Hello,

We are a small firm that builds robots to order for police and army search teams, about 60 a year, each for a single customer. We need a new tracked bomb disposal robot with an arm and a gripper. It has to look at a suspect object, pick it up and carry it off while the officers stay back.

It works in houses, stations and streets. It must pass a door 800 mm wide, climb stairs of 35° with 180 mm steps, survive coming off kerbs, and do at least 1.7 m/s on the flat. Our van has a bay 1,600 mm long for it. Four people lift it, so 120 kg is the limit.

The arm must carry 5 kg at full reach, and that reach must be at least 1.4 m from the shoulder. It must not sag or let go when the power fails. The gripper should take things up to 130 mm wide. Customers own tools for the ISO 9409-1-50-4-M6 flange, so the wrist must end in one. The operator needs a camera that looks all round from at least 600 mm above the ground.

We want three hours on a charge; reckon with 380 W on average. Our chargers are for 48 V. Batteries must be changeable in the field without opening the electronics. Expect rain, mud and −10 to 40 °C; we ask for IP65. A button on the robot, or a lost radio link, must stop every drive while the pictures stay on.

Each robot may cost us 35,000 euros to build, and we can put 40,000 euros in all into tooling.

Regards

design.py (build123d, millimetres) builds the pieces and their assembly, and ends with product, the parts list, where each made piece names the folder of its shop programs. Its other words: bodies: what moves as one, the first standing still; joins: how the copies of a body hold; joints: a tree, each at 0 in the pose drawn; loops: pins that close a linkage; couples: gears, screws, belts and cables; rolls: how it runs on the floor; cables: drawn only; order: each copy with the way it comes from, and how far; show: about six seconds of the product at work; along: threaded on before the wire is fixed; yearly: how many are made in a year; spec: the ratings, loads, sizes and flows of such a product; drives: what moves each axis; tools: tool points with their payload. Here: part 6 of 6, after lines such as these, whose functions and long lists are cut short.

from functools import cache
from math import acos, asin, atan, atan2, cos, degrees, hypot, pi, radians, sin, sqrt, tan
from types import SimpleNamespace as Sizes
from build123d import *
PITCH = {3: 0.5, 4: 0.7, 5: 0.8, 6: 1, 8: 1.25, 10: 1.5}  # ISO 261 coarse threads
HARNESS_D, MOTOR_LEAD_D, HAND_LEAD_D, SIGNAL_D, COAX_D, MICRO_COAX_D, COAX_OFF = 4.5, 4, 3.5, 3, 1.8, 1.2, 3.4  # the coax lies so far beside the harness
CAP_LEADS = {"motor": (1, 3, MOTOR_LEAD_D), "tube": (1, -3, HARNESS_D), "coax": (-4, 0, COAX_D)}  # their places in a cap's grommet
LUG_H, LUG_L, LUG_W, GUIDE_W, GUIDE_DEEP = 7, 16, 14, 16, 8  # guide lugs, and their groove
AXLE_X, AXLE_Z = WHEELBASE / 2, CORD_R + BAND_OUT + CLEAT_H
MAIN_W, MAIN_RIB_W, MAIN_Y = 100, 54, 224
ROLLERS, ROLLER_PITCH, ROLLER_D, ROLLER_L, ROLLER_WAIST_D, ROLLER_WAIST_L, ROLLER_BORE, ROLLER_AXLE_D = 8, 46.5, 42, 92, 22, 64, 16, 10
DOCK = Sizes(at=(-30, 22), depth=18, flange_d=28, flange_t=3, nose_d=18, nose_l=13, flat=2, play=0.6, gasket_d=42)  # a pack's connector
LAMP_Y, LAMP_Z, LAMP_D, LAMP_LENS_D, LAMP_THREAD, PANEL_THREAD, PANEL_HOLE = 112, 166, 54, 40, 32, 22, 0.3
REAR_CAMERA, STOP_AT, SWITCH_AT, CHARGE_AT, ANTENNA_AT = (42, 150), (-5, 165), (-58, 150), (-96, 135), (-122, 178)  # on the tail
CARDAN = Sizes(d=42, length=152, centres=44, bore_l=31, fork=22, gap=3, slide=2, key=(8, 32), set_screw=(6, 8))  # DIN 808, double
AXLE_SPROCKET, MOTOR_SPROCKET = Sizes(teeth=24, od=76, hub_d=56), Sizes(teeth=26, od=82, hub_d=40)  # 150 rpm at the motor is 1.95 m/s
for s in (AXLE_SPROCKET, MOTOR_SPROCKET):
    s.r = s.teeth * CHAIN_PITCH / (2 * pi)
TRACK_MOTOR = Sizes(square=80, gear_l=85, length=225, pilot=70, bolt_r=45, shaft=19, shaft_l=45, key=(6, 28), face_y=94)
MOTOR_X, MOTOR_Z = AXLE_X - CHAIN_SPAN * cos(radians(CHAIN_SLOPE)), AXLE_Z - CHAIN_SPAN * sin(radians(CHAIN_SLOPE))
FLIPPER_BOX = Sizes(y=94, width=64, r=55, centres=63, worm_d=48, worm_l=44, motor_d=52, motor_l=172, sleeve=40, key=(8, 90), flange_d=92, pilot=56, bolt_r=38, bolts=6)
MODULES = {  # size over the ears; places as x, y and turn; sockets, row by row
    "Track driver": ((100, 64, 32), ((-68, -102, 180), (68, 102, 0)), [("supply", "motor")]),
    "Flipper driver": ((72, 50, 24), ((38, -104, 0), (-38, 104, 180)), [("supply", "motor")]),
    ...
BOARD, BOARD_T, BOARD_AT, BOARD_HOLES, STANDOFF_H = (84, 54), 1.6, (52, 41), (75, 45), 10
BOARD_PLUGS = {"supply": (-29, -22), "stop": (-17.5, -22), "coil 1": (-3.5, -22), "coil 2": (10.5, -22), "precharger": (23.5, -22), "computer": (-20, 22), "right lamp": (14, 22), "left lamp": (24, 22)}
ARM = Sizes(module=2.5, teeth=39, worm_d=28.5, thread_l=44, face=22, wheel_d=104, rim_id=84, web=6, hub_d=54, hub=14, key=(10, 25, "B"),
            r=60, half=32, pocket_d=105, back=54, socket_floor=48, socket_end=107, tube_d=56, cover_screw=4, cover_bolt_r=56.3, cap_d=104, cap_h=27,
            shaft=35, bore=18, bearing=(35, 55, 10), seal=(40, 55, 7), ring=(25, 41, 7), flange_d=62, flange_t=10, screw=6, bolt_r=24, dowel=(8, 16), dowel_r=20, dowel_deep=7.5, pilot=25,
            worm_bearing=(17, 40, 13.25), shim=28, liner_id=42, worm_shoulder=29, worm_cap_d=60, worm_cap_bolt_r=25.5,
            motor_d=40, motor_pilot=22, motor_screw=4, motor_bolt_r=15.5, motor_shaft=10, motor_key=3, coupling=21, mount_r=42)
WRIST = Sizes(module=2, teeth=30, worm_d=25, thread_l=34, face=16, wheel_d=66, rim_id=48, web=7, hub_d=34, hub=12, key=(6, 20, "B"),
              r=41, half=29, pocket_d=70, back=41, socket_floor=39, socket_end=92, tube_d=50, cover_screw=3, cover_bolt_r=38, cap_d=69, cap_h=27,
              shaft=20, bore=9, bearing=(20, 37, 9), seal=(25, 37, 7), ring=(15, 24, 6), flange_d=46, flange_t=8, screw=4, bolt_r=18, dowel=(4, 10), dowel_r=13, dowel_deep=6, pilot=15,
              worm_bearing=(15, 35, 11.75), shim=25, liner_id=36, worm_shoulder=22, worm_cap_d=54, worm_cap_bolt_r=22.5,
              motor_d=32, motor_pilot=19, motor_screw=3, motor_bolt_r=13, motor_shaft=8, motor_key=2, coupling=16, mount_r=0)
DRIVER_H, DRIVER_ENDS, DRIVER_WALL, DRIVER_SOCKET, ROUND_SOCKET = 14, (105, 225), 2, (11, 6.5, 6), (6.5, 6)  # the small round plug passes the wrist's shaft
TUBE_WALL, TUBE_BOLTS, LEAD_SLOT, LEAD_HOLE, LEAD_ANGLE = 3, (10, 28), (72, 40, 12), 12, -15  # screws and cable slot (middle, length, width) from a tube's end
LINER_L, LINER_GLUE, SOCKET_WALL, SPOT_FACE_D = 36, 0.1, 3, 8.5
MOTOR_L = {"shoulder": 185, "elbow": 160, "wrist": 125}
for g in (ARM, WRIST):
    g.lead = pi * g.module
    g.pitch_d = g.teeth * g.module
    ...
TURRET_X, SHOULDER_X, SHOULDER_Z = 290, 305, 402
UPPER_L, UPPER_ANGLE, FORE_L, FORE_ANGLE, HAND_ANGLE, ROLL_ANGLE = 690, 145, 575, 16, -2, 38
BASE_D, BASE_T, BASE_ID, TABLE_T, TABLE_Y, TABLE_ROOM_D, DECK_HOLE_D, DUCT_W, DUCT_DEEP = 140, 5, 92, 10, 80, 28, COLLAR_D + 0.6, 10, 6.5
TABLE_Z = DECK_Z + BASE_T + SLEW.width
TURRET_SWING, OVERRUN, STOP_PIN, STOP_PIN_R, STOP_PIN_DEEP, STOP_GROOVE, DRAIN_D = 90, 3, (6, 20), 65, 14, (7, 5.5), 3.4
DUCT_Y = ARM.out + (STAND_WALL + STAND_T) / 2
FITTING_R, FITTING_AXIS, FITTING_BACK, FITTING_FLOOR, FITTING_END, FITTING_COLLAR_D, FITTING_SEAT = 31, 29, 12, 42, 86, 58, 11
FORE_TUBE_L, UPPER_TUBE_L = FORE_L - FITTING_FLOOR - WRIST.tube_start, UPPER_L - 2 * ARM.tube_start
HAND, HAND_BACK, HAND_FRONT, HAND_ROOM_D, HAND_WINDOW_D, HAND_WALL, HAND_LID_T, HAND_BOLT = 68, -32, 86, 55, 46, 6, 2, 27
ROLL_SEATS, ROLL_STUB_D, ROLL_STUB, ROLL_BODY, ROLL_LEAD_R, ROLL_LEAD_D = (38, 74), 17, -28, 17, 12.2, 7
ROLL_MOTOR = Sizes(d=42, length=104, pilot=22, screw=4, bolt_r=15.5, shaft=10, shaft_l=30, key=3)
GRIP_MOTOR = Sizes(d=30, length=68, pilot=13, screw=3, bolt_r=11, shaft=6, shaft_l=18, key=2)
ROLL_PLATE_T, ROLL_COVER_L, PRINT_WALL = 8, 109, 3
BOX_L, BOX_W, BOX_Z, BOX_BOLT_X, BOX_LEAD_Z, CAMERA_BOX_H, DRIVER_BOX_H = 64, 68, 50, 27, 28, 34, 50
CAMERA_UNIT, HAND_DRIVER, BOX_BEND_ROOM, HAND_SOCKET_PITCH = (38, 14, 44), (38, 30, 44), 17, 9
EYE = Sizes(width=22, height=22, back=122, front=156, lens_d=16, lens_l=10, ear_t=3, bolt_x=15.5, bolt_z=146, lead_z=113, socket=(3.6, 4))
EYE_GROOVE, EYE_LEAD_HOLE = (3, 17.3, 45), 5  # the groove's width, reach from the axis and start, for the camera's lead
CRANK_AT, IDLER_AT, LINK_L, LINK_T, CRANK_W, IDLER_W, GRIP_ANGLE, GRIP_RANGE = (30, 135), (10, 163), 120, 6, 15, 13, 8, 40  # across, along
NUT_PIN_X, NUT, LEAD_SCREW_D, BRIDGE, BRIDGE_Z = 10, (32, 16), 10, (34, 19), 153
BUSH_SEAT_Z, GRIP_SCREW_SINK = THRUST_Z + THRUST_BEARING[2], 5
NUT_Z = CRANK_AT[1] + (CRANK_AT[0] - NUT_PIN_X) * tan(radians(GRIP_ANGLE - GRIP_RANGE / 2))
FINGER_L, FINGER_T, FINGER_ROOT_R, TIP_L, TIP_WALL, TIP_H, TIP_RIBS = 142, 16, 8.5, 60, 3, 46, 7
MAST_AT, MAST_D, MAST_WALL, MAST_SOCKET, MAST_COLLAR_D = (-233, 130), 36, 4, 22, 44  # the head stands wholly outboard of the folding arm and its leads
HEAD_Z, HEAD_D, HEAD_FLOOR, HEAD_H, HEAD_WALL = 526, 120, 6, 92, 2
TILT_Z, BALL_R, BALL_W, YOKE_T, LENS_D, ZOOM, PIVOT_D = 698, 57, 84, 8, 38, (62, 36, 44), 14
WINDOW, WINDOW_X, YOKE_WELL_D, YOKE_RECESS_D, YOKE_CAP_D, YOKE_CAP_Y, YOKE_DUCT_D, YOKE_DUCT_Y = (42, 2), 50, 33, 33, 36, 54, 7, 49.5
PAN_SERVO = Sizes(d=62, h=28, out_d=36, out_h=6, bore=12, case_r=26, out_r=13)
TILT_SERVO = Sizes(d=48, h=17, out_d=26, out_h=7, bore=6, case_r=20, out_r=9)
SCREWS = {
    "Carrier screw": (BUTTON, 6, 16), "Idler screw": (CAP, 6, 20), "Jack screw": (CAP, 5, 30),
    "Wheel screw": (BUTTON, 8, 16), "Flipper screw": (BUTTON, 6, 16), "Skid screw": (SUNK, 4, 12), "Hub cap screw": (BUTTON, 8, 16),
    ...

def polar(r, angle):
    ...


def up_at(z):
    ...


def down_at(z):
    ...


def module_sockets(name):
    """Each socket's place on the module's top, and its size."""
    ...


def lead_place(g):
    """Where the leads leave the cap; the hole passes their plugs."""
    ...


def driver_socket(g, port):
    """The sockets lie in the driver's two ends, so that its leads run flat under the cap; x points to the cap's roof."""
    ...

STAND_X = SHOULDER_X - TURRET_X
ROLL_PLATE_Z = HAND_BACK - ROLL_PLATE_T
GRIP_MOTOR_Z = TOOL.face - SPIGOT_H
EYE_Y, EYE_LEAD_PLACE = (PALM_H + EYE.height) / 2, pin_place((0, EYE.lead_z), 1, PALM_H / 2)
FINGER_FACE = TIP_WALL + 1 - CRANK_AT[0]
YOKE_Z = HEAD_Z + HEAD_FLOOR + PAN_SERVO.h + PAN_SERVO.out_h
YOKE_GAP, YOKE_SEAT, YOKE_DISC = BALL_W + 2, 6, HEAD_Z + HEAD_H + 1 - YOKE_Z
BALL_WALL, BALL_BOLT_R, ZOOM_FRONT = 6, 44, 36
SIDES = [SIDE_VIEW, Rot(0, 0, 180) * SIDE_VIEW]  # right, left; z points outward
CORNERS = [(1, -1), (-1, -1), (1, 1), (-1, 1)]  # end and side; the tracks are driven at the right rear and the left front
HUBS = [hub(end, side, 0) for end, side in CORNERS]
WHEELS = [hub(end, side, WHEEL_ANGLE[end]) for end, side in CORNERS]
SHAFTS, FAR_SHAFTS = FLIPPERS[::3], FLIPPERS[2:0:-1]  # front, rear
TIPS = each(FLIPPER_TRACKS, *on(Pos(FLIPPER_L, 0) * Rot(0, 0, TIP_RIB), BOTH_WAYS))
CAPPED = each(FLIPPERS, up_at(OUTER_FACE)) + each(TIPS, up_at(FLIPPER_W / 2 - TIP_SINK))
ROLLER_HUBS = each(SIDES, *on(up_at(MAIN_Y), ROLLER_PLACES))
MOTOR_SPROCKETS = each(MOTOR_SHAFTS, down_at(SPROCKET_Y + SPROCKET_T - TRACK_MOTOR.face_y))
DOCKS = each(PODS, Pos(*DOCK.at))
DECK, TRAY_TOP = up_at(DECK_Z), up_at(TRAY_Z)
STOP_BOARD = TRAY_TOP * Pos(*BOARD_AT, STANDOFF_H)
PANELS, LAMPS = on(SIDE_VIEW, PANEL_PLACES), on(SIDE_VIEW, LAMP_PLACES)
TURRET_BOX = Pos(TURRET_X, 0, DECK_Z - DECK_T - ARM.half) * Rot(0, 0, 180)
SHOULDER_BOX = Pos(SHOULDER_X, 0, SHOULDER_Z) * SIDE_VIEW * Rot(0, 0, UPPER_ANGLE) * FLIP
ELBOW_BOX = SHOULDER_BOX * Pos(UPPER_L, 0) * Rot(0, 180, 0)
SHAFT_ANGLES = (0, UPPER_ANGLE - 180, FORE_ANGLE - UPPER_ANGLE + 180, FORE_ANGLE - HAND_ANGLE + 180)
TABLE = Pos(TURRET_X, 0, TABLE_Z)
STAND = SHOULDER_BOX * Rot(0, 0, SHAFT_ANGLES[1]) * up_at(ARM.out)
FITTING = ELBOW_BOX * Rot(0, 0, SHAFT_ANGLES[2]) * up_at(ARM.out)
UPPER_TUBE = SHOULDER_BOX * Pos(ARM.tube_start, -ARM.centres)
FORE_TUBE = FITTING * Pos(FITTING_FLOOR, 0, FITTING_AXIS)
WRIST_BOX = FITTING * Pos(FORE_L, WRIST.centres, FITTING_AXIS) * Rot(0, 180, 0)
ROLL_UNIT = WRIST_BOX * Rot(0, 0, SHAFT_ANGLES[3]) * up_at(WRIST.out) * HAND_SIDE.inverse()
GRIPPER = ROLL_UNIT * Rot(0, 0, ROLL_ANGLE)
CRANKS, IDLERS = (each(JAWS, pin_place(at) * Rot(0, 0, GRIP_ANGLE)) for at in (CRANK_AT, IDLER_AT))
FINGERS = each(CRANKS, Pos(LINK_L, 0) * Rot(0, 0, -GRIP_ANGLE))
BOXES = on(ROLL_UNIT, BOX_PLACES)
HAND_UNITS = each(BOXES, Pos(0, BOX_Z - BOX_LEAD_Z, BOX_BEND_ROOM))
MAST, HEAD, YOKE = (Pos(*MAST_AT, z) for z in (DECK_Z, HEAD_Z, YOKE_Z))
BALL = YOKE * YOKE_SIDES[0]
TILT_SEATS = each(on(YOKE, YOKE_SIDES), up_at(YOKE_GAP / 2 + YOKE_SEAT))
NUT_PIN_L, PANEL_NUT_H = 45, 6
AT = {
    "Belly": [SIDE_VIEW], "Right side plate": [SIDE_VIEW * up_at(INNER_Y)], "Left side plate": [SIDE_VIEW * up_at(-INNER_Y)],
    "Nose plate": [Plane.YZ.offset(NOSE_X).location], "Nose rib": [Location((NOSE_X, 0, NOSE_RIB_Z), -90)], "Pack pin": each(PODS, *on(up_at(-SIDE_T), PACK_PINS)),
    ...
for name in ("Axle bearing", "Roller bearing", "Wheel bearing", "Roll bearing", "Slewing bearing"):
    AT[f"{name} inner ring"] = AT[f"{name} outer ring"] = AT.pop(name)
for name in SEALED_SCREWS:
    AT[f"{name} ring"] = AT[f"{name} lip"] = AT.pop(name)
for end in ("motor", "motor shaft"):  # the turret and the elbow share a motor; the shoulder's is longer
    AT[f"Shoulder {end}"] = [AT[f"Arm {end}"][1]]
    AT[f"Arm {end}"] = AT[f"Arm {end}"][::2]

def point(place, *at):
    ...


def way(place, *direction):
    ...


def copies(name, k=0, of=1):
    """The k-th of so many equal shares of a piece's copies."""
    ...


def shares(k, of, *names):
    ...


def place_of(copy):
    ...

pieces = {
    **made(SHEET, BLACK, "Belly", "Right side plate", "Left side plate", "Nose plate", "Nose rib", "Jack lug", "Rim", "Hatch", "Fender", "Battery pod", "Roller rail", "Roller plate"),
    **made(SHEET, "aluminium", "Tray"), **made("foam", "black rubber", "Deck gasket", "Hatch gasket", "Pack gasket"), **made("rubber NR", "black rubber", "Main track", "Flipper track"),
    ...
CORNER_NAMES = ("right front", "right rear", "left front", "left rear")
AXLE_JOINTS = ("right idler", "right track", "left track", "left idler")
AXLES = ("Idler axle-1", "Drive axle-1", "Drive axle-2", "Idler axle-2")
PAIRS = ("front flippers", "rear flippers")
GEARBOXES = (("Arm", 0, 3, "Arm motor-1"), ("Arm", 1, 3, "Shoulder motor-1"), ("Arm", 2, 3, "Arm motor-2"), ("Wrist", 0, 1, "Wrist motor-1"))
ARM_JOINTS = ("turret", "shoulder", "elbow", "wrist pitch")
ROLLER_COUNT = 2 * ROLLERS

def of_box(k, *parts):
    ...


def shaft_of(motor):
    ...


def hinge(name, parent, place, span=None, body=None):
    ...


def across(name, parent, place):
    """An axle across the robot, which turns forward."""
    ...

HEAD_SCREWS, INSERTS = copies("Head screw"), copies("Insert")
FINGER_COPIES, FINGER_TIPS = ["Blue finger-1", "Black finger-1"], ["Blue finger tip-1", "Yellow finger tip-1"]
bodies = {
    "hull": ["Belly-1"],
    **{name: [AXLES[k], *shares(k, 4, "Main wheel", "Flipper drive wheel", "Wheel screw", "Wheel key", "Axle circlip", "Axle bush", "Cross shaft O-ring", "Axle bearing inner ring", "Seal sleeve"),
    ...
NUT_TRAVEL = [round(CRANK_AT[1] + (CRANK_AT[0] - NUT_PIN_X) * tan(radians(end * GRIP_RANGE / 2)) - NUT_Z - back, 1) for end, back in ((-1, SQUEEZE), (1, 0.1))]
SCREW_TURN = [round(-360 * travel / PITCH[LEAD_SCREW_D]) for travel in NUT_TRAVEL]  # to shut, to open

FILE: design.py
joints = [
    *[across(name, "hull", WHEELS[k] * up_at(MAIN_Y)) for k, name in enumerate(AXLE_JOINTS)],
    *[across(f"{side} track motor", "hull", MOTOR_SPROCKETS[k]) for k, side in enumerate(("right", "left"))],
    *[across(name, "hull", SHAFTS[k]) for k, name in enumerate(PAIRS)],
    *[across(f"{name} flipper wheel", PAIRS[k % 2], CAPPED[k]) for k, name in enumerate(CORNER_NAMES)],
    *[across(f"tip wheel {k + 1}", PAIRS[k // 2 % 2], CAPPED[k + 4]) for k in range(len(TIPS))],
    *[across(f"roller {k + 1}", "hull", ROLLER_HUBS[k]) for k in range(ROLLER_COUNT)],
    # The ranges are each joint's own. The arm folds straight down past the mast at any pan and tilt; the shoulder must lift before the turret swings that way.
    hinge("turret", "hull", TABLE, [-TURRET_SWING, TURRET_SWING]), hinge("shoulder", "turret", SHOULDER_BOX, [-20, 135], "upper arm"), hinge("elbow", "upper arm", ELBOW_BOX, [-21, 129], "forearm"),
    hinge("wrist pitch", "forearm", WRIST_BOX, [-153, 117], "wrist"), hinge("wrist roll", "wrist", GRIPPER * up_at(ROLL_SEATS[1]), [-180, 180], "gripper"),
    *[hinge(f"{name} worm", parent, place_of(of_box(k, "worm")[0])) for k, (name, parent) in enumerate(zip(ARM_JOINTS, ("hull", "upper arm", "upper arm", "forearm")))],
    hinge("lead screw", "gripper", GRIPPER * up_at(NUT_Z), SCREW_TURN[::-1]), {**hinge("grip", "gripper", GRIPPER * up_at(NUT_Z), NUT_TRAVEL, "grip nut"), "type": "slide"},
    *[joint for k in range(2) for joint in (hinge(f"crank {k + 1}", "gripper", CRANKS[k]), hinge(f"idler link {k + 1}", "gripper", IDLERS[k]), hinge(f"finger {k + 1}", f"crank {k + 1}", FINGERS[k]))],
    hinge("camera pan", "hull", YOKE, None, "yoke"), hinge("camera tilt", "yoke", BALL, [-45, 90], "camera ball"),
]
loops = [loop for k in range(2) for loop in (
    {"between": [f"idler link {k + 1}", f"finger {k + 1}"], "at": point(IDLERS[k], LINK_L, 0, 0), "axis": way(IDLERS[k])},
    {"type": "slot", "between": [f"crank {k + 1}", "grip nut"], "at": point(AT["Nut pin"][k], 0, 0, NUT_PIN_L / 2), "axis": way(CRANKS[k]), "along": way(CRANKS[k], *polar(1, -90 - GRIP_RANGE / 2), 0)})]
couples = [
    *[{"follows": f"{side} track motor", "drive": f"{side} track", "between": [f"Motor sprocket-{k + 1}", f"Axle sprocket-{k + 1}"], "belt": f"Chain-{k + 1}"} for k, side in enumerate(("right", "left"))],
    *[{"follows": AXLE_JOINTS[idler], "drive": AXLE_JOINTS[driven], "between": [f"Main wheel-{idler + 1}", f"Main wheel-{driven + 1}"], "belt": f"Main track-{k + 1}"} for k, (idler, driven) in enumerate(((0, 1), (3, 2)))],
    *[{"follows": f"tip wheel {k + 1}", "drive": AXLE_JOINTS[k // 2], "between": [f"Tip wheel-{k + 1}", f"Flipper drive wheel-{k // 2 + 1}"], "belt": f"Flipper track-{k // 2 + 1}"} for k in range(len(TIPS))],
    *[{"follows": f"{name} flipper wheel", "drive": f"tip wheel {2 * k + 1}", "between": [f"Flipper wheel-{k + 1}", f"Tip wheel-{2 * k + 1}"], "belt": f"Flipper track-{k + 1}"} for k, name in enumerate(CORNER_NAMES)],
    *[{"follows": f"roller {k + 1}", "drive": AXLE_JOINTS[k // ROLLERS + 1], "between": [f"Roller-{k + 1}", f"Main wheel-{k // ROLLERS + 2}"], "belt": f"Main track-{k // ROLLERS + 1}"} for k in range(ROLLER_COUNT)],
    *[{"follows": f"{name} worm", "drive": name, "ratio": ratio, "between": of_box(k, "worm", "worm wheel")} for k, (name, ratio) in enumerate(zip(ARM_JOINTS, (-ARM.teeth, ARM.teeth, -ARM.teeth, -WRIST.teeth)))],
    {"follows": "grip", "drive": "lead screw", "ratio": -PITCH[LEAD_SCREW_D] / 360, "between": ["Grip nut-1", "Lead screw-1"]},
]


def drive(joint, fixed, moving, rated, peak, speed, brake=False):
    return {"joint": joint, "by": [fixed, moving], "rated": rated, "peak": peak, "speed": speed, "brake": brake}


def worm_drive(k, teeth, torque, rpm, passes):
    """From the gear motor's rating, and the share of it that the worm passes when slow and cold, at a friction of 0.11."""
    motor, rated = GEARBOXES[k][3], int(torque * teeth * passes)
    return drive(ARM_JOINTS[k], motor, shaft_of(motor), rated, int(1.5 * rated), round(6 * rpm / teeth, 1), True)


# The flippers and the gripper have no brakes: their worms and its screw lock themselves.
CHAIN_RATIO = AXLE_SPROCKET.teeth / MOTOR_SPROCKET.teeth
drives = [
    *[drive(f"{side} track", f"Track motor-{k + 1}", f"Track motor shaft-{k + 1}", int(43 * CHAIN_RATIO), int(100 * CHAIN_RATIO), round(900 / CHAIN_RATIO), True) for k, side in enumerate(("right", "left"))],
    *[drive(name, f"Flipper gearbox-{k + 1}", f"Flipper gearbox output-{k + 1}", 200, 300, 20) for k, name in enumerate(PAIRS)],
    worm_drive(0, ARM.teeth, 8, 107, 0.42), worm_drive(1, ARM.teeth, 14, 94, 0.42), worm_drive(2, ARM.teeth, 8, 107, 0.42), worm_drive(3, WRIST.teeth, 3.6, 100, 0.4),
    drive("wrist roll", "Roll motor-1", "Roll motor shaft-1", 8, 12, 60, True), drive("lead screw", "Grip motor-1", "Grip motor shaft-1", 2.1, 2.5, 600),
    drive("camera pan", "Pan servo-1", "Pan servo output-1", 1.5, 3, 60), drive("camera tilt", "Tilt servo output-1", "Tilt servo-1", 1, 2, 45),
]

# ---------------------------------------------------------------- joins
def paired(first, second, how="press"):
    """Each of the first copies is joined to its share of the second."""
    return [[copy, second[i * len(second) // len(first)], how] for i, copy in enumerate(first)]


SIDE_PLATES = ["Right side plate-1", "Left side plate-1"]
CARRIER_COPIES = ("Idler carrier-1", "Bearing carrier-1", "Bearing carrier-2", "Idler carrier-2")
joins = [
    *paired(SIDE_PLATES + ["Nose plate-1", "Nose rib-1"], ["Belly-1"], "weld"), *paired(SIDE_PLATES + ["Belly-1"], ["Rim-1"], "weld"), *paired(copies("Jack lug"), SIDE_PLATES, "weld"),  # TIG
    *paired(copies("Side nut"), SIDE_PLATES), *paired(copies("Floor nut"), ["Belly-1"]), *paired(copies("Hatch nut"), ["Deck-1"]),
    *paired(copies("Axle bearing outer ring"), CARRIER_COPIES), *paired(copies("Axle seal"), CARRIER_COPIES),
    *paired(copies("Axle bearing inner ring"), AXLES), *paired(copies("Axle bush"), AXLES), *paired(copies("Seal sleeve"), AXLES),
    *paired(copies("Roller bearing outer ring"), copies("Roller")), *paired(copies("Pack pin"), SIDE_PLATES),
    *[join for name in ("Main track", "Flipper track") for join in paired(copies(name), copies(f"{name} cords"), "overmould")],
    *paired(copies("Wheel bearing outer ring"), copies("Flipper wheel") + copies("Tip wheel")),
    *[join for k in range(4) for part, seats in (("bearing outer ring", ("housing", "cover")), ("bearing inner ring", ("shaft",)), ("seal", ("housing",)), ("worm bearing cone", ("worm",)),
                                                 ("grommet", ("cap",)), ("dowel", ("shaft",)), ("worm wheel", ("shaft",))) for join in paired(of_box(k, part), of_box(k, *seats))],
    *paired(copies("Roll bearing outer ring"), ["Roll housing-1"]), *paired(copies("Roll bearing inner ring") + ["Palm dowel-1"], ["Roll shaft-1"]),
    *paired(copies("Nut pin"), ["Grip nut-1"]), ["Lead screw bush-1", "Bridge-1", "press"],
    ["Stop pin-1", "Turret base-1", "press"], *paired(INSERTS[:2], ["Yoke-1"]), *paired(INSERTS[2:], ["Ball servo half-1"]),  # the inserts are knurled and melted in
    *paired(["Tight grommet-1", "Turret grommet-1", "Stem plug-1"], ["Deck-1", "Arm shaft-1", "Yoke-1"]),  # grommets hold by their stretch
    *[join for k in range(4) for join in paired(of_box(k, "encoder ring"), of_box(k, "shaft"), "glue")], *paired(copies("Arm liner") + copies("Wrist liner"), ["Upper arm tube-1", "Forearm tube-1"], "glue"),
    *paired(copies("Pack gasket"), SIDE_PLATES, "glue"), *paired(["Deck gasket-1", "Hatch gasket-1"], ["Deck-1"], "glue"),  # self-adhesive
    *paired(FINGER_TIPS, FINGER_COPIES, "glue"),
    *paired(["Camera window-1", "Hand driver-1", "Camera control unit-1"], ["Ball pivot half-1", "Driver box-1", "Camera box-1"], "glue"), *paired(copies("Yoke cap"), ["Yoke-1"], "glue"),
]


# ---------------------------------------------------------------- order of assembly
def put(names, travel, *direction):
    """Steps that bring these copies in along their own z, or along another of their own directions."""
    ways = {}
    for name in [names] if isinstance(names, str) else names:
        ways.setdefault(tuple(way(place_of(name), *direction)), []).append(name)
    return [{"put": group, "from": list(source), "travel": travel} for source, group in ways.items()]


def fasten(names, sunk=0):
    return put(names, SCREWS[names[0].rpartition("-")[0]][2] + 2 + sunk)


def fit_bearings(name, numbers, travel):
    return [step for n in numbers for step in put([f"{name} outer ring-{n}", f"{name} inner ring-{n}"], travel)]


def fit_seals(name, numbers):
    return [step for n in numbers for step in put([f"{name} ring-{n}", f"{name} lip-{n}"], 4)]


def moves(place, *steps):
    return [[round(v, 3) for v in (place * Pos(*step)).position - place.position] for step in steps]


def start(*names):
    return [{"put": list(names)}]


def group(name, steps, place=None, travel=0, *direction):
    """Built on the bench, then brought in along a direction of this place."""
    return [{"group": name, "steps": steps}] + ([{"put": [f"@{name}"], "from": way(place, *direction), "travel": travel}] if place else [])


def moulded_track(name, k):
    return group(f"{name.lower()} track {k + 1}", start(f"{name} track cords-{k + 1}") + put(f"{name} track-{k + 1}", MAIN_W))


def along(name, place, *steps):
    return [{"put": [name] if isinstance(name, str) else name, "path": moves(place, *steps)}]


def from_inside(name):
    """Down the middle of the open hull, along it, and out to a side."""
    x, y, _ = place_of(name).position
    return along(name, Location(), (0, -y, 0), (-x, 0, 0), (0, 0, 200))


def gearbox_steps(k):
    family, i, _, motor = GEARBOXES[k]
    g = WRIST if family == "Wrist" else ARM
    cups, cones, (worm_copy,), keys = (of_box(k, part) for part in ("worm bearing cup", "worm bearing cone", "worm", "key"))
    line = place_of(worm_copy)
    return [
        *start(*of_box(k, "housing")), *put([cups[0], cones[0]], g.back + g.worm_end, 0, 0, -1), *fit_bearings(f"{family} bearing", [2 * i + 1], 25), *put(of_box(k, "seal"), 12),
        *group(f"{ARM_JOINTS[k]} shaft", start(*of_box(k, "shaft")) + put(of_box(k, "dowel"), 10), place_of(of_box(k, "shaft")[0]), 90),
        *[step for key in keys for step in along(key, place_of(key), (0, 0, 6), (-60, 0, 0))], *put(of_box(k, "worm wheel"), 65, 0, 0, -1),
        *group(f"{ARM_JOINTS[k]} cover", start(*of_box(k, "cover")) + put(of_box(k, "O-ring"), 25), place_of(of_box(k, "cover")[0]), 40, 0, 0, -1),
        *fit_bearings(f"{family} bearing", [2 * i + 2], 35), *put(of_box(k, "circlip"), 25), *put(of_box(k, "encoder ring"), 12), *put(of_box(k, "driver"), 15), *fasten(of_box(k, "driver screw")),
        *put(of_box(k, "cap"), 30, 0, 0, -1), *fasten(of_box(k, "cover screw")), *put(of_box(k, "grommet"), 5),  # over the driver's three plugged leads
        {"put": [worm_copy], "from": way(line, 0, 0, -1), "travel": g.back + g.worm_end + 5, "lead": g.lead, "at": point(line)},
        *put([cups[1], cones[1]], 30), *put(of_box(k, "worm shim"), 15),
        *group(f"{ARM_JOINTS[k]} worm cap", start(*of_box(k, "worm cap")) + put(of_box(k, "worm O-ring"), 15, 0, 0, -1), line, 15, 0, 0, -1), *fasten(of_box(k, "worm cap screw")),
        *group(f"{ARM_JOINTS[k]} motor", start(motor, shaft_of(motor)) + put(of_box(k, "motor plate"), 42) + fasten(of_box(k, "motor screw")) + put(of_box(k, "plate O-ring"), 8), line, 90),
        *fasten(of_box(k, "plate screw"))]


def cross_shaft_steps(k):
    """One half goes through the gearbox, the joint onto it from inside the hull, and the far half into the joint."""
    return [*group(f"{PAIRS[k]} shaft", start(f"Cross shaft-{k + 1}") + put(copies("Gearbox key", k, 2), 8), SHAFTS[k], 160),
            *along(f"Universal joint-{k + 1}", SIDES[k], (0, 0, -CARDAN.bore_l - 2), (-100, 0, 0), (0, 200, 0)), *put(f"Joint set screw-{k + 1}", 10),
            *group(f"{PAIRS[k]} far shaft", start(f"Far cross shaft-{k + 1}") + put(copies("Joint key", k, 2), 8), FAR_SHAFTS[k], 130)]


def axle_steps(k):
    driven, side = k in (1, 2), k // 2
    axle = start(AXLES[k]) + put(f"Seal sleeve-{k + 1}", 80) + put(f"Cross shaft O-ring-{k + 1}", 25) + put(copies("Axle bush", k, 4), 25)
    steps = [*start(CARRIER_COPIES[k]), *fit_bearings("Axle bearing", [2 * k + 1, 2 * k + 2], 30), *put(f"Axle seal-{k + 1}", 12),
             *put(copies("Carrier O-ring" if driven else "Idler O-ring", side, 2), 8, 0, 0, -1), *group(f"{CORNER_NAMES[k]} axle", axle, HUBS[k], 110), *put(f"Axle circlip-{2 * k + 1}", 40)]
    if driven:
        steps += put(copies("Sprocket key", side, 2), 8) + put(f"Axle sprocket-{k}", 36, 0, 0, -1) + put(f"Sprocket circlip-{k}", 12)
        fixing = fasten(copies("Carrier screw", side, 2))
    else:
        fixing = put(copies("Idler washer", side, 2), 4) + fasten(copies("Idler screw", side, 2)) + fasten(copies("Jack screw", side, 2))
    return group(f"{CORNER_NAMES[k]} carrier", steps, HUBS[k], 230) + fixing


def rail_steps(k):
    steps, rollers = start(f"Roller plate-{k + 1}"), range(k * ROLLERS, (k + 1) * ROLLERS)
    for i in rollers:
        roller = [*start(f"Roller-{i + 1}"), *fit_bearings("Roller bearing", [2 * i + 1], 10), *put(f"Roller axle-{i + 1}", 115), *fit_bearings("Roller bearing", [2 * i + 2], 12),
                  *put(f"Roller sleeve-{i + 1}", 15, 0, 0, -1), *put(f"Roller ring-{i + 1}", 4, 0, 0, -1)]
        steps += group(f"roller {i + 1}", roller, SIDES[k], 10)
    steps += put(f"Roller rail-{k + 1}", 30, 0, 1, 0) + put(copies("Roller washer", k, 2), 4) + fasten(copies("Roller screw", k, 2))
    return group(f"roller rail {k + 1}", steps) + along(f"@roller rail {k + 1}", SIDES[k], (0, LUG_H + 1, 0), (0, 0, 130)) + fasten(copies("Rail screw", k, 2))


def main_track_steps(k):
    """The track is laid round its two loose wheels on the bench, and slides on with them; its own jack screw then tensions it."""
    steps = [*start(*copies("Main wheel", k, 2)), *moulded_track("Main", k), {"put": [f"@main track {k + 1}"], "in_place": "wound"}]
    return group(f"track and wheels {k + 1}", steps, SIDES[k], 180)


def wheel_steps(wheel, i):
    """A wheel on its bearings, and the cap that holds it."""
    steps = start(wheel) + fit_bearings("Wheel bearing", [2 * i + 1], 14) + put(f"Wheel spacer-{i + 1}", 16) + fit_bearings("Wheel bearing", [2 * i + 2], 14)
    return [*group(f"wheel {i + 1}", steps, CAPPED[i], 30), *put(f"Hub cap-{i + 1}", 6), *fasten([f"Hub cap screw-{i + 1}"])]


def flipper_steps(k):
    """The track slides on before the outer halves of its wheels, and is tensioned at the tip."""
    outer, inner = (2 * k, 2 * k + 1)[::-CORNERS[k][0] * CORNERS[k][1]]
    frame = [*start(f"Flipper frame-{k + 1}"), *put(f"Flipper hub-{k + 1}", 15, 0, 0, -1), *fasten(copies("Flipper screw", k, 4)), *put(copies("Flipper skid", k, 4), 6), *fasten(copies("Skid screw", k, 4)),
             *put(f"Tip axle-{k + 1}", 40), *put(copies("Tip spacer", k, 4), 30), *wheel_steps(f"Tip wheel-{inner + 1}", inner + 4)]
    return [*put(f"Flipper drive wheel-{k + 1}", 65), *fasten(copies("Wheel screw", k, 4)), *group(f"{CORNER_NAMES[k]} flipper", frame, HUBS[k], 65), *put(f"Flipper circlip-{k + 1}", 25),
            *moulded_track("Flipper", k), *along(f"@flipper track {k + 1}", HUBS[k], (0, 0, 65)), *wheel_steps(f"Flipper wheel-{k + 1}", k), *wheel_steps(f"Tip wheel-{outer + 1}", outer + 4)]


def flipper_gearbox_steps(k):
    steps = start(*shares(k, 2, "Flipper gearbox", "Flipper gearbox output")) + put(f"Torque arm-{k + 1}", 8) + fasten(copies("Torque arm screw", k, 2)) + put(f"Anchor block-{k + 1}", 8, 0, 0, -1)
    return group(f"flipper gearbox {k + 1}", steps) + along(f"@flipper gearbox {k + 1}", SIDES[k], (-10, 0, 0), (0, 0, -20), (-100, 0, 0), (0, 200, 0))


def track_motor_steps(k):
    steps = [*start(f"Track motor-{k + 1}", f"Track motor shaft-{k + 1}"), *put(f"Motor bracket-{k + 1}", 50), *fasten(copies("Track motor screw", k, 2)),
             *put(f"Motor sprocket-{k + 1}", 30, 0, 0, -1), *put(f"Sprocket set screw-{k + 1}", 14)]
    return group(f"track motor {k + 1}", steps) + along(f"@track motor {k + 1}", SIDES[k], (0, 1, 0), (MOTOR_X - 15, 0, 0), (0, 200, 0))


def link_steps(name, k, i, *direction):
    plates = copies(name, k, 2)
    steps = start(f"Link spacer-{i + 1}") + put(plates[0], 8, 0, 0, -1) + put(plates[1], 8) + fasten(copies("Link screw", i, 4))
    return group(f"{name.lower()} {k + 1}", steps, place_of(plates[0]), 50, *direction)


def lined_tube(name, family, travel):
    return group(name.lower(), start(f"{name}-1") + put(copies(f"{family} liner"), LINER_L + 2, 0, 0, -1), place_of(f"{name}-1"), travel, 1, 0, 0)


PIN_CLIPS, TUBE_SCREWS = copies("Pin clip"), copies("Tube screw")
ELECTRONICS = [copy for name in MODULES for copy in copies(name)]
tray_steps = [*start("Tray-1"), *put(ELECTRONICS, 10), *fasten(copies("Module screw")), *put(copies("Board standoff"), 12), *fasten(copies("Standoff screw")), *put("Stop board-1", 10), *fasten(copies("Board screw"))]
ball_steps = [
    *start("Ball pivot half-1"), *put("Zoom camera-1", 45), *fasten(HEAD_SCREWS[8:]),
    *group("tilt drive", start("Ball servo half-1") + put(INSERTS[2:], 8) + put(["Tilt servo-1", "Tilt servo output-1"], 45, 0, 0, -1) + fasten(copies("Tilt servo screw")), BALL, 30), *fasten(copies("Shell screw")),
    *put("Camera window-1", 10)]  # seam and window are set in silicone
mast_steps = [
    *put("Mast foot-1", 10), *fasten(copies("Mast foot screw")), *put("Stay rod-1", 12), *put("Stay sleeve-1", 18), *put("Mast tube-1", 26, 1, 0, 0),
    *group("head base", start("Head base-1") + put(["Pan servo-1", "Pan servo output-1"], 90) + fasten(copies("Pan servo screw")), HEAD, 26), *fasten(copies("Mast screw")), *fasten(["Stay screw-1"]),
    *group("yoke", start("Yoke-1") + put(INSERTS[:2], 20), YOKE, 55), *fasten(HEAD_SCREWS[:4], 60), *put("Stem plug-1", 10), *group("camera ball", ball_steps, YOKE, 120),
    *put("Tilt pivot-1", 26), *fasten(copies("Pivot screw")), *fasten(HEAD_SCREWS[4:8]), *put(copies("Yoke cap"), 8)]
deck_steps = [
    *start("Deck-1"), *put(copies("Hatch nut"), 5), *put(["Deck gasket-1", "Turret O-ring-1"], 6, 0, 0, -1), *put(["Hatch gasket-1", "Tight grommet-1"], 8), *put(copies("Handle"), 10), *fit_seals("Handle seal", range(1, 5)), *fasten(copies("Handle screw")),
    *group("turret gearbox", gearbox_steps(0) + put("Turret grommet-1", 8), DECK, 25, 0, 0, -1), *fasten(copies("Turret gearbox screw")),
    *group("turret base", start("Turret base-1") + put("Stop pin-1", STOP_PIN_DEEP + 2), DECK, 20), *fit_bearings("Slewing bearing", [1], 20), *fasten(copies("Slewing ring screw")),
    *group("turret", start("Turret table-1") + put("Shoulder stand-1", 10, 0, 1, 0) + fasten(copies("Stand screw")), DECK, 20), *fasten(copies("Table screw"))]
upper_arm_steps = [*group("shoulder gearbox", gearbox_steps(1)), *start("@shoulder gearbox"), *lined_tube("Upper arm tube", "Arm", 185), *group("elbow gearbox", gearbox_steps(2), UPPER_TUBE, 160, 1, 0, 0), *fasten(TUBE_SCREWS[:8])]
forearm_steps = [*start("Elbow fitting-1"), *lined_tube("Forearm tube", "Wrist", 50), *group("wrist gearbox", gearbox_steps(3), FORE_TUBE, 125, 1, 0, 0), *fasten(TUBE_SCREWS[8:])]
roll_steps = [*start("Roll housing-1"), *fit_bearings("Roll bearing", [2], 15), *group("roll shaft", start("Roll shaft-1") + put("Palm dowel-1", 12), place_of("Roll shaft-1"), 120),
              *fit_bearings("Roll bearing", [1], 80), *put("Roll circlip-1", 75)]  # a tube pushes the circlip home
wrist_steps = [
    *group("roll unit", roll_steps, ROLL_UNIT, 10, 1, 0, 0), *fasten(copies("Wrist flange screw")),
    *group("roll motor", start("Roll motor-1", "Roll motor shaft-1") + put("Roll motor plate-1", 35) + fasten(copies("Roll motor screw")), ROLL_UNIT, 30, 0, 0, -1),
    *put("Roll motor cover-1", ROLL_COVER_L), *fasten(copies("Roll cover screw"), ROLL_COVER_L), *put("Roll lid-1", 6), *fasten(copies("Lid screw", 1, 2)),
    *group("camera control unit", start("Camera box-1") + put("Camera control unit-1", CAMERA_BOX_H, 0, 0, -1), BOXES[0], 10),
    *group("hand driver", start("Driver box-1") + put("Hand driver-1", DRIVER_BOX_H, 0, 0, -1), BOXES[1], 10), *fasten(copies("Box screw"), DRIVER_BOX_H)]
palm_steps = [*start("Palm-1"), *put(["Grip motor-1", "Grip motor shaft-1"], 25, 0, 0, -1), *fasten(copies("Grip motor screw"), GRIP_SCREW_SINK)]
gripper_steps = [
    *group("palm", palm_steps, GRIPPER, 75), *fasten(copies("Palm screw")),
    *put(["Back bearing housing washer-1", "Back bearing shaft washer-1"], 75), *put("Lead screw shim-1", 65), *put("Lead screw-1", 80),
    *group("grip nut", start("Grip nut-1") + put(copies("Nut pin"), 45), GRIPPER, 50),
    *put(["Thrust bearing shaft washer-1", "Thrust bearing housing washer-1"], 25), *group("bridge", start("Bridge-1") + put("Lead screw bush-1", 15, 0, 0, -1), GRIPPER, 25),
    *[step for k in range(2) for step in link_steps("Crank link", k, k, *polar(1, 90 - GRIP_RANGE / 2), 0) + link_steps("Idler link", k, k + 2, 1, 0, 0)],
    *put(copies("Palm pin"), 66, 0, 0, -1), *put(PIN_CLIPS[:4], 9, -1, 0, 0), *put("Gripper camera-1", 10, 0, 1, 0), *fasten(copies("Camera screw")),
    *put(FINGER_COPIES, 50, 1, 0, 0), *put(copies("Finger pin"), 54, 0, 0, -1), *put(PIN_CLIPS[4:], 9, -1, 0, 0), *put(FINGER_TIPS, 60, 1, 0, 0)]
order = [
    *start("Belly-1"), *put(SIDE_PLATES[0], 20), *put(SIDE_PLATES[1], 20, 0, 0, -1), *put(["Rim-1", "Nose plate-1"], 20), *put("Nose rib-1", 10, 0, 1, 0), *put(copies("Jack lug"), 10),
    *put(copies("Pack pin"), 10), *[step for nut in copies("Side nut") for step in from_inside(nut)], *put(copies("Floor nut"), 200), *put(shares(0, 1, "Headlight O-ring", "Panel O-ring"), 4),
    *[step for k in range(2) for step in put(shares(k, 2, "Headlight", "Headlight lens"), 30)], *put(copies("Headlight nut"), 26),
    *put(shares(0, 1, "Drive camera", "Stop button", "Main switch", "Charge socket", "Antenna base", "Pack connector"), 50), *[step for nut in copies("Panel nut") for step in put(nut, 130)],
    *flipper_gearbox_steps(0), *flipper_gearbox_steps(1),
    *cross_shaft_steps(0), *cross_shaft_steps(1),
    *[step for k in range(4) for step in axle_steps(k)],
    *fit_seals("Hull seal", (5, 6)), *fasten(copies("Anchor screw")), *put(copies("Anchor nut"), 14),
    *track_motor_steps(0), *track_motor_steps(1), {"put": copies("Chain"), "in_place": "opened"},
    *put(copies("Slot O-ring"), 4), *put(copies("Slot cover"), 6), *fit_seals("Hull seal", range(1, 5)), *fasten(copies("Bracket screw")),
    *put("Thermal pad-1", 200), *group("electronics tray", tray_steps, DECK, 180), *fasten(copies("Tray screw")),
    *put(copies("Wheel key"), 8), *main_track_steps(0), *main_track_steps(1), *put(copies("Axle circlip")[1::2], 70), *rail_steps(0), *rail_steps(1),
    *put(copies("Pack gasket"), 6), *put(copies("Battery pack"), 110), *[step for k in range(4) for step in put(f"Battery pod-{k + 1}", 110)], *fasten(copies("Pod screw")),
    *put(copies("Flipper shim"), 60), *put(copies("Flipper key"), 6), *[step for k in range(4) for step in flipper_steps(k)],
    *group("deck", deck_steps, DECK, 110), *fasten(copies("Deck screw")), *put(copies("Fender"), 30), *fasten(copies("Fender screw")), *mast_steps,
    *along("Hatch-1", DECK, (0, 0, 40), (0, -500, 0)), *fasten(copies("Hatch screw")),
    *group("upper arm", upper_arm_steps, STAND, 30, 0, 0, -1), *fasten(copies("Arm flange screw", 0, 2)), *put("Stand lid-1", 6), *fasten(copies("Lid screw", 0, 2)),
    *group("forearm", forearm_steps, FITTING, 20), *fasten(copies("Arm flange screw", 1, 2)), *wrist_steps, *gripper_steps, *put("Antenna whip-1", 14),
]


# ---------------------------------------------------------------- cables
def route(d, *runs):
    """A cable along corners that are bent to three diameters; a run is a body, a place and points there."""
    corners = [(body, (place * Pos(*at)).position) for body, place, *points in runs for at in points]
    legs = [b - a for (_, a), (_, b) in zip(corners, corners[1:])]
    turns = [0, *(radians(a.get_angle(b)) for a, b in zip(legs, legs[1:])), 0]
    needs = [max(BEND_DIAMETERS * d * tan(turn / 2), 1) if turn > 0.01 else 0 for turn in turns]
    room = [leg.length / (a + b + 0.2) for leg, a, b in zip(legs, needs, needs[1:])]
    through = [(*corners[0], legs[0])]
    for i, (body, at) in enumerate(corners[1:-1], 1):
        before, after, reach = legs[i - 1].normalized(), legs[i].normalized(), needs[i] * min(1, room[i - 1], room[i])
        crown = (body, at + (after - before).normalized() * reach * tan(turns[i] / 4), before + after) if turns[i] > 1 else None
        through += filter(None, [(body, at - before * reach, before), crown, (body, at + after * reach, after)]) if reach else [(body, at, after)]
    through.append((*corners[-1], legs[-1]))
    return {"d": d, "finish": "black rubber", "through": [[body, point(Pos(at)), way(Location(), *heading)] for body, at, heading in through]}


def plug(name, port, height, copy=0):
    """From a module's socket up into the free room over the tray."""
    place, size = module_sockets(name)[port]
    x, y, z = point(AT[name][copy] * place, 0, 0, -size[2])
    return [(x, y, z), (x, y, height)]


def behind(place, depth, lead):
    """Into the back of a unit in the hull's wall."""
    return [point(place, 0, 0, -depth - lead), point(place, 0, 0, -depth)]


def in_hull(d, *corners):
    return route(d, ("hull", Location(), *corners))


def between(d, first, second):
    return in_hull(d, *first, *second[::-1])


def on_board(name, height):
    x, y = BOARD_PLUGS[name]
    return [point(STOP_BOARD, x, y, BOARD_T + 6), (BOARD_AT[0] + x, BOARD_AT[1] + y, height)]


def patch(d, height, first, second):
    """Between two modules: each end is a name, a socket, and a copy if not the first."""
    return between(d, *(plug(name, port, height, *copy) for name, port, *copy in (first, second)))


def at_driver(k, port):
    """Out of a socket of a joint's driver: to the cap's grommet, or in one loop to the hollow shaft."""
    body, box, g, _ = GEARBOX_FRAMES[k]
    return body, box * down_at(g.lid) * driver_socket(g, port), (0, 0, -DRIVER_SOCKET[2]), (0, 0, CAP_BENDS[port])


def out_of_cap(g, lead):
    """Straight through its own bore in the cap's grommet."""
    x, y, _ = CAP_LEADS[lead]
    return [point(lead_place(g), x, y, r - g.cap_d / 2) for r in (CAP_BENDS[lead] + CAP_JOG, g.r + LEAD_STAND_OFF + LANES[lead])]


def past_motor(g, lead, length):
    """On over the socket, through the tube's slot, and along the motor."""
    over, z = g.half + 4 - g.centres, LANES[lead]
    y = sqrt(((g.tube_d + g.motor_d - 2 * TUBE_WALL) / 4) ** 2 - z ** 2) - g.centres
    return out_of_cap(g, lead) + [(g.r + LEAD_STAND_OFF + z, over + 2, -z), (g.socket_end + 3, over, -z), (g.tube_start + LEAD_SLOT[0] + 12, y, -z), (g.tube_start + length, y, -z)]


def through_shaft(k, off=0):
    """Up a joint's hollow shaft, where the harness twists; the coax lies so far off its axis."""
    case, box, g, _ = GEARBOX_FRAMES[k]
    output, side = SHAFT_EXITS[k]
    twist, first = (SHAFT_ANGLES[k] + side - LEAD_ANGLE) / 3, point(lead_place(g), *CAP_LEADS["coax"][:2], 0)[2] if off else g.lid - SHAFT_LOOP_H
    way_up = [(*polar(off, LEAD_ANGLE + i * twist), z) for i, z in ((0, first), (0, -g.half), (1, -g.half / 3), (2, g.half / 3), (3, g.half))]
    return (case, box, *way_up[:3]), (output, box, *way_up[3:])


def backward(*runs):
    return [(body, place, *points[::-1]) for body, place, *points in runs[::-1]]


def pack_lead(k, height):
    inside, back = behind(DOCKS[k], DOCK.depth, 14)
    return [back, inside, (0.8 * inside[0], 0.7 * inside[1], height)]


def hand_lead(unit, socket, x, r):
    """From a socket of a unit on the roll housing, through the lead hole at x, to this radius inside."""
    floor = -BOX_BEND_ROOM
    return "wrist", HAND_UNITS[unit], (socket * HAND_SOCKET_PITCH, 0, ROUND_SOCKET[1]), (socket * HAND_SOCKET_PITCH, 0, -4), (x, 0, floor + 3), (x, 0, floor + r - HAND / 2)


def loose_turns(first, off):
    """Two of them round the roll shaft."""
    turns = [(*polar(19 - a / 270, a), a / 60 - 14 + off) for a in range(first, 721, 45)]
    return ("wrist", ROLL_UNIT, *turns[:-10]), ("gripper", GRIPPER, *turns[-10:])


def arm_ways(lead, off=0):
    """The five lengths from the hull to the hand, for the harness or the coax beside it."""
    def tube(k):
        body, box, g, motor = GEARBOX_FRAMES[k]
        return body, box, *past_motor(g, lead, MOTOR_L[motor] + 20)

    duct = ("turret", TABLE * Pos(-off, 0), (0, 0, DUCT_Z), (0, DUCT_Y, DUCT_Z), (0, DUCT_Y, 40), (STAND_X, DUCT_Y, SHOULDER_Z - TABLE_Z))
    return [backward(("hull", TURRET_BOX, *out_of_cap(ARM, lead))), [*through_shaft(0, off), duct, *backward(*through_shaft(1, off))],
            [tube(1), ("upper arm", UPPER_TUBE, (UPPER_TUBE_L / 2, ARM.motor_d / 2 - 3 * off, 0)), *backward(tube(2))],
            [*through_shaft(2, off), ("forearm", FITTING, (0, -off, FITTING_AXIS), (FITTING_END, -off, FITTING_AXIS + off)), *backward(tube(3))],
            [*through_shaft(3, off), ("wrist", ROLL_UNIT, (-ROLL_WAY_R, off, 0))]]


WORLD, DUCT_Z, BEND_DIAMETERS, ROLL_ROOM_R, ROLL_WAY_R = Location(), DUCT_DEEP / 2, 3, 23.5, 21.5
CAP_BENDS, CAP_JOG, SHAFT_LOOP_H, LEAD_STAND_OFF = {"motor": 14, "tube": 11, "shaft": 22, "coax": 11}, 7, 23, 12  # from a socket to its lead's first corner, and on to the second
LANES = {"tube": COAX_D / 2 - HARNESS_D, "motor": COAX_D / 2, "coax": COAX_D / 2 + COAX_OFF}  # side by side in a tube's slot
GEARBOX_FRAMES = (("hull", TURRET_BOX, ARM, "elbow"), ("upper arm", SHOULDER_BOX, ARM, "shoulder"), ("upper arm", ELBOW_BOX, ARM, "elbow"), ("forearm", WRIST_BOX, WRIST, "wrist"))
SHAFT_EXITS = (("turret", 0), ("turret", 0), ("forearm", -90), ("wrist", -90))  # the body beyond each shaft, and the coax's side there
HARNESS_ENDS = [  # where each of its five lengths begins and ends
    ([("hull", WORLD, *plug("Fuse block", "arm", 178))], [at_driver(0, "tube")]), ([at_driver(0, "shaft")], [at_driver(1, "shaft")]),
    ([at_driver(1, "tube")], [at_driver(2, "tube")]), ([at_driver(2, "shaft")], [at_driver(3, "tube")]),
    ([at_driver(3, "shaft")], [hand_lead(1, 1, HAND_LEAD_D, ROLL_WAY_R), ("wrist", ROLL_UNIT, (-HAND_LEAD_D, -ROLL_WAY_R, 7), (-16, -15, 3))])]
# 48 V, 26 Ah: four packs, 80 A together and 140 A for 10 s, each through its connector in the hull's wall and a 30 A fuse -> main switch -> the converter (7.5 A fuse),
#   and through two contactors in series to the drives' fuses. All drivers at their limits and the converter draw 128 A;
#   the computer holds the sum to 80 A after 5 s.
#   Tracks, 40 A fuse and 6 mm2 each -> track driver -> motor, brake and encoder. Flippers, 15 A fuse and 1.5 mm2 each -> flipper driver -> motor and encoder.
#   Arm, 15 A fuse, 1.5 mm2 with CAN, 550 W in all, plugged from driver to driver: turret, shoulder, elbow, wrist, and through a 5 A fuse there and 0.5 mm2 to the hand.
#   Each joint's driver reads the encoder ring beside it and feeds its motor and brake; the hand's feeds the roll motor with its brake and encoder, and the grip motor.
#   Charging, 10 A in 2.5 mm2: socket -> diode -> 15 A fuse -> the packs' side of the main switch. The diode keeps the socket and its lead dead.
# 24 V, 6 A from the converter: radio, stop board and computer. The computer's ports feed the drive cameras, the camera head
#   (through the slip rings of its two servos) and the gripper camera's control unit, whose coax runs beside the harness and has a coupler under each cap.
# Stop board: each of two channels runs through a contact of its own in the stop button, a relay that holds itself, and a watchdog that needs the computer's pulses.
#   The button, a lost link or a hung computer drops both relays and so both contactors (0.2 A each), which cuts the drives and sets all brakes; the cameras stay on.
#   Only a new reset pulse, which passes through both mirror contacts in series, pulls the relays in again. The first channel closes the first contactor; the second
#   closes the precharger's relay, across the second contactor, and that contactor follows through the precharger's contact once the drivers are charged.
#   A third transistor switches the headlights.
# CAN from the computer reaches the drivers through the fuse block, in their supply cables.
# Every way passes its plugs: the flat ones, 12.8 across corners, go through holes of 16 and more, and the hand's round ones, 6.5, through the wrist's shaft.
# The harness is a bundle of loose PTFE wires that twists in the hollow shafts, and is drawn as one cable; the motors come with their leads; plugs aren't drawn
# Silicone, which isn't drawn, seals the tubes in their sockets, and seals and holds the leads in the tubes' slots, the table's duct, the roll motor's plate and the palm
cables = [
    *[between(7, pack_lead(k, height), plug("Fuse block", f"pack {k + 1}", height)) for k, height in enumerate((206, 186, 214, 186))],
    in_hull(6, *plug("Charge diode", "socket", 196), (-260, CHARGE_AT[0], 200), *behind(PANELS[4], 22, 18)), patch(6, 190, ("Charge diode", "fuse"), ("Fuse block", "charge")),
    *[in_hull(7, *plug("Fuse block", port, 196), (-260, SWITCH_AT[0] + 8 * k, 196), *behind(PANELS[3] * Pos(0, 4 * k), 40, 16)) for k, port in ((-1, "to switch"), (1, "from switch"))],
    patch(7, 180, ("Fuse block", "to contactors"), ("Contactor", "in")), patch(7, 172, ("Contactor", "out"), ("Contactor", "in", 1)), patch(7, 172, ("Contactor", "out", 1), ("Fuse block", "from contactors")),
    patch(SIGNAL_D, 186, ("Contactor", "precharge", 1), ("Precharger", "contactor")), between(SIGNAL_D, on_board("precharger", 130), plug("Precharger", "board", 130)),
    *[patch(7, 165, ("Fuse block", f"track {k + 1}"), ("Track driver", "supply", k)) for k in range(2)],
    *[patch(5, 156, ("Fuse block", f"flipper {k + 1}"), ("Flipper driver", "supply", k)) for k in range(2)],
    patch(MOTOR_LEAD_D, 150, ("Fuse block", "converter"), ("Converter", "supply")),
    *[in_hull(8, *plug("Track driver", "motor", 152, k), (end * 100, -end * 40, 176), (end * MOTOR_X, -end * 40, 180), (end * MOTOR_X, -end * 40, MOTOR_Z + TRACK_MOTOR.square / 2 - 1)) for k, end in enumerate((-1, 1))],
    *[in_hull(6, *plug("Flipper driver", "motor", AXLE_Z + FLIPPER_BOX.centres, k), (end * (AXLE_X - FLIPPER_BOX.worm_l - FLIPPER_BOX.motor_l), -end * FLIPPER_BOX.y, AXLE_Z + FLIPPER_BOX.centres))
      for k, end in enumerate((1, -1))],
    patch(MOTOR_LEAD_D, 146, ("Converter", "computer"), ("Computer", "supply")), patch(SIGNAL_D, 152, ("Converter", "radio"), ("Radio", "supply")),
    patch(SIGNAL_D, 140, ("Computer", "radio"), ("Radio", "computer")), patch(SIGNAL_D, 148, ("Computer", "CAN"), ("Fuse block", "CAN")),
    between(MOTOR_LEAD_D, plug("Converter", "board", 144), on_board("supply", 144)), between(SIGNAL_D, plug("Computer", "board", 138), on_board("computer", 138)),
    *[between(SIGNAL_D, on_board(f"coil {k + 1}", 182), plug("Contactor", "coil", 182, k)) for k in range(2)],
    in_hull(MOTOR_LEAD_D, *on_board("stop", 180), (-240, STOP_AT[0], 180), *behind(PANELS[2], 46, 30)),
    in_hull(SIGNAL_D, *on_board("left lamp", 168), (150, LAMP_Y, 168), *behind(LAMPS[1], 26, 30)),
    in_hull(SIGNAL_D, *on_board("right lamp", 176), (100, -20, 226), (140, -131, 226), (180, -131, 196), (345, -131, 186), *behind(LAMPS[0], 26, 10)),
    in_hull(SIGNAL_D, *plug("Computer", "front camera", 192), (200, -50, 186), (240, -58, 176), (340, -58, 176), *behind(PANELS[0], 30, 12)),
    in_hull(SIGNAL_D, *plug("Computer", "rear camera", 172), (-260, REAR_CAMERA[0], 172), *behind(PANELS[1], 30, 24)),
    in_hull(5, *plug("Radio", "antenna", 204), (-280, ANTENNA_AT[0], 204), *behind(PANELS[5], 18, 30)),
    in_hull(HARNESS_D, *plug("Computer", "mast", 228), (*MAST_AT, 228), point(HEAD, 0, 0, -30), point(HEAD, PAN_SERVO.bore / 2 - 1, 0, HEAD_FLOOR + 1)),  # a round, jacketed cable
    route(SIGNAL_D, ("yoke", YOKE, (PAN_SERVO.bore / 2 - 1, 0, -2), (0, 0, 18), (0, -YOKE_DUCT_Y, 30), (0, -YOKE_DUCT_Y, TILT_Z - YOKE_Z - 20)),
          ("yoke", TILT_SEATS[0], (0, -12, 2), (0, 0, 3), (0, TILT_SERVO.bore / 2 - 1, -YOKE_SEAT - 2))),
    route(SIGNAL_D, ("camera ball", BALL, (ZOOM_FRONT - ZOOM[0], 0, 6), (-35, 0, 10), (-35, 0, 26), (-TILT_SERVO.d / 2, 0, 26))),
    *[route(HARNESS_D if k < 4 else HAND_LEAD_D, *first, *runs, *backward(*last)) for k, (runs, (first, last)) in enumerate(zip(arm_ways("tube"), HARNESS_ENDS))],
    *[route(MOTOR_LEAD_D, at_driver(k, "motor"), (body, box, *past_motor(g, "motor", MOTOR_L[motor] - 16), (g.tube_start + MOTOR_L[motor] - 2, g.motor_d / 2 - 2 - g.centres, -LANES["motor"])))
      for k, (body, box, g, motor) in enumerate(GEARBOX_FRAMES)],
    route(COAX_D, ("hull", WORLD, *plug("Computer", "gripper camera", 184), (150, 10, 166)), *[run for runs in arm_ways("coax", COAX_OFF) for run in runs],
          ("wrist", ROLL_UNIT, (-16, 16, 4), (-HAND_SOCKET_PITCH / 2, ROLL_WAY_R, 10)), *backward(hand_lead(0, -0.5, -HAND_SOCKET_PITCH / 2, ROLL_WAY_R))),
    route(SIGNAL_D, hand_lead(1, 0, 0, ROLL_ROOM_R), ("wrist", ROLL_UNIT, (0, -ROLL_ROOM_R, 0), (0, -ROLL_ROOM_R + 0.3, ROLL_PLATE_Z - 10), (0, -ROLL_MOTOR.d / 2 - 1, ROLL_PLATE_Z - 60))),

    route(SIGNAL_D, hand_lead(1, -1, -HAND_LEAD_D, ROLL_WAY_R), ("wrist", ROLL_UNIT, (HAND_LEAD_D, -ROLL_WAY_R, -15)), *loose_turns(-45, 0),
          ("gripper", GRIPPER, (11, 12, 0), (0, ROLL_LEAD_R, 6), (0, ROLL_LEAD_R, GRIP_MOTOR_Z - GRIP_MOTOR.length))),
    route(MICRO_COAX_D, hand_lead(0, 0.5, HAND_SOCKET_PITCH / 2, ROLL_WAY_R), ("wrist", ROLL_UNIT, (0, ROLL_ROOM_R, -8)), *loose_turns(135, 3),
          ("gripper", GRIPPER, (13, 14.5, 3), (0, 15, 9), (0, 14.8, ROLL_BODY + 4), (0, 15.1, 35), (0, 15.1, EYE_GROOVE[2] + 3), (0, 16.5, EYE_GROOVE[2] + 15),
           (0, 16.5, EYE.lead_z), (0, EYE_Y, EYE.lead_z), (0, EYE_Y, EYE.back + EYE.socket[1]))),
]

REACH_DOWN = {"turret": -15, "shoulder": 110, "elbow": 60, "wrist pitch": -10, "wrist roll": -ROLL_ANGLE}
product = {
    "name": "Tracked bomb disposal robot",
    "yearly": 60,
    "pieces": pieces,
    "bodies": bodies,
    "joins": joins,
    "joints": joints,
    "loops": loops,
    "couples": couples,
    "drives": drives,
    "tools": [{"on": FINGER_COPIES[0], "at": point(FINGERS[0], FINGER_L - TIP_L / 2, FINGER_FACE, 0), "payload_kg": 5}],
    "rolls": {"along": [1, 0, 0], "wheels": [["right track", "Main wheel-2"], ["left track", "Main wheel-3"]]},
    "cables": cables,
    "order": order,
    "show": [
        {"move": {"roll": 400, "front flippers": 45, "rear flippers": -35, "shoulder": 30, "camera pan": -30, "camera tilt": -12}, "seconds": 1.5},
        {"move": {**REACH_DOWN, "lead screw": SCREW_TURN[1], "camera pan": -14, "camera tilt": -22}, "seconds": 1.8},
        {"move": {**REACH_DOWN, "lead screw": SCREW_TURN[0] - 650}, "seconds": 0.7},
        {"move": {"turret": 45, "shoulder": 45, "elbow": 30, "wrist pitch": 15, "wrist roll": 50, "camera pan": 45, "camera tilt": 25}, "seconds": 1.5},
        {"move": {"roll": 0, "turret": 0, "shoulder": 10, "elbow": 5, "wrist pitch": 0, "wrist roll": 0, "front flippers": 0, "rear flippers": 0, "camera pan": 0}, "seconds": 1.5}],
    # IP65 is that of the hull and of the sealed units; the arm's lids only shed rain
    "spec": {"grams": 89000, "volts": 48, "watts": 380, "run_hours": 3, "ip": 65, "use": "vehicle, outdoor"},
}
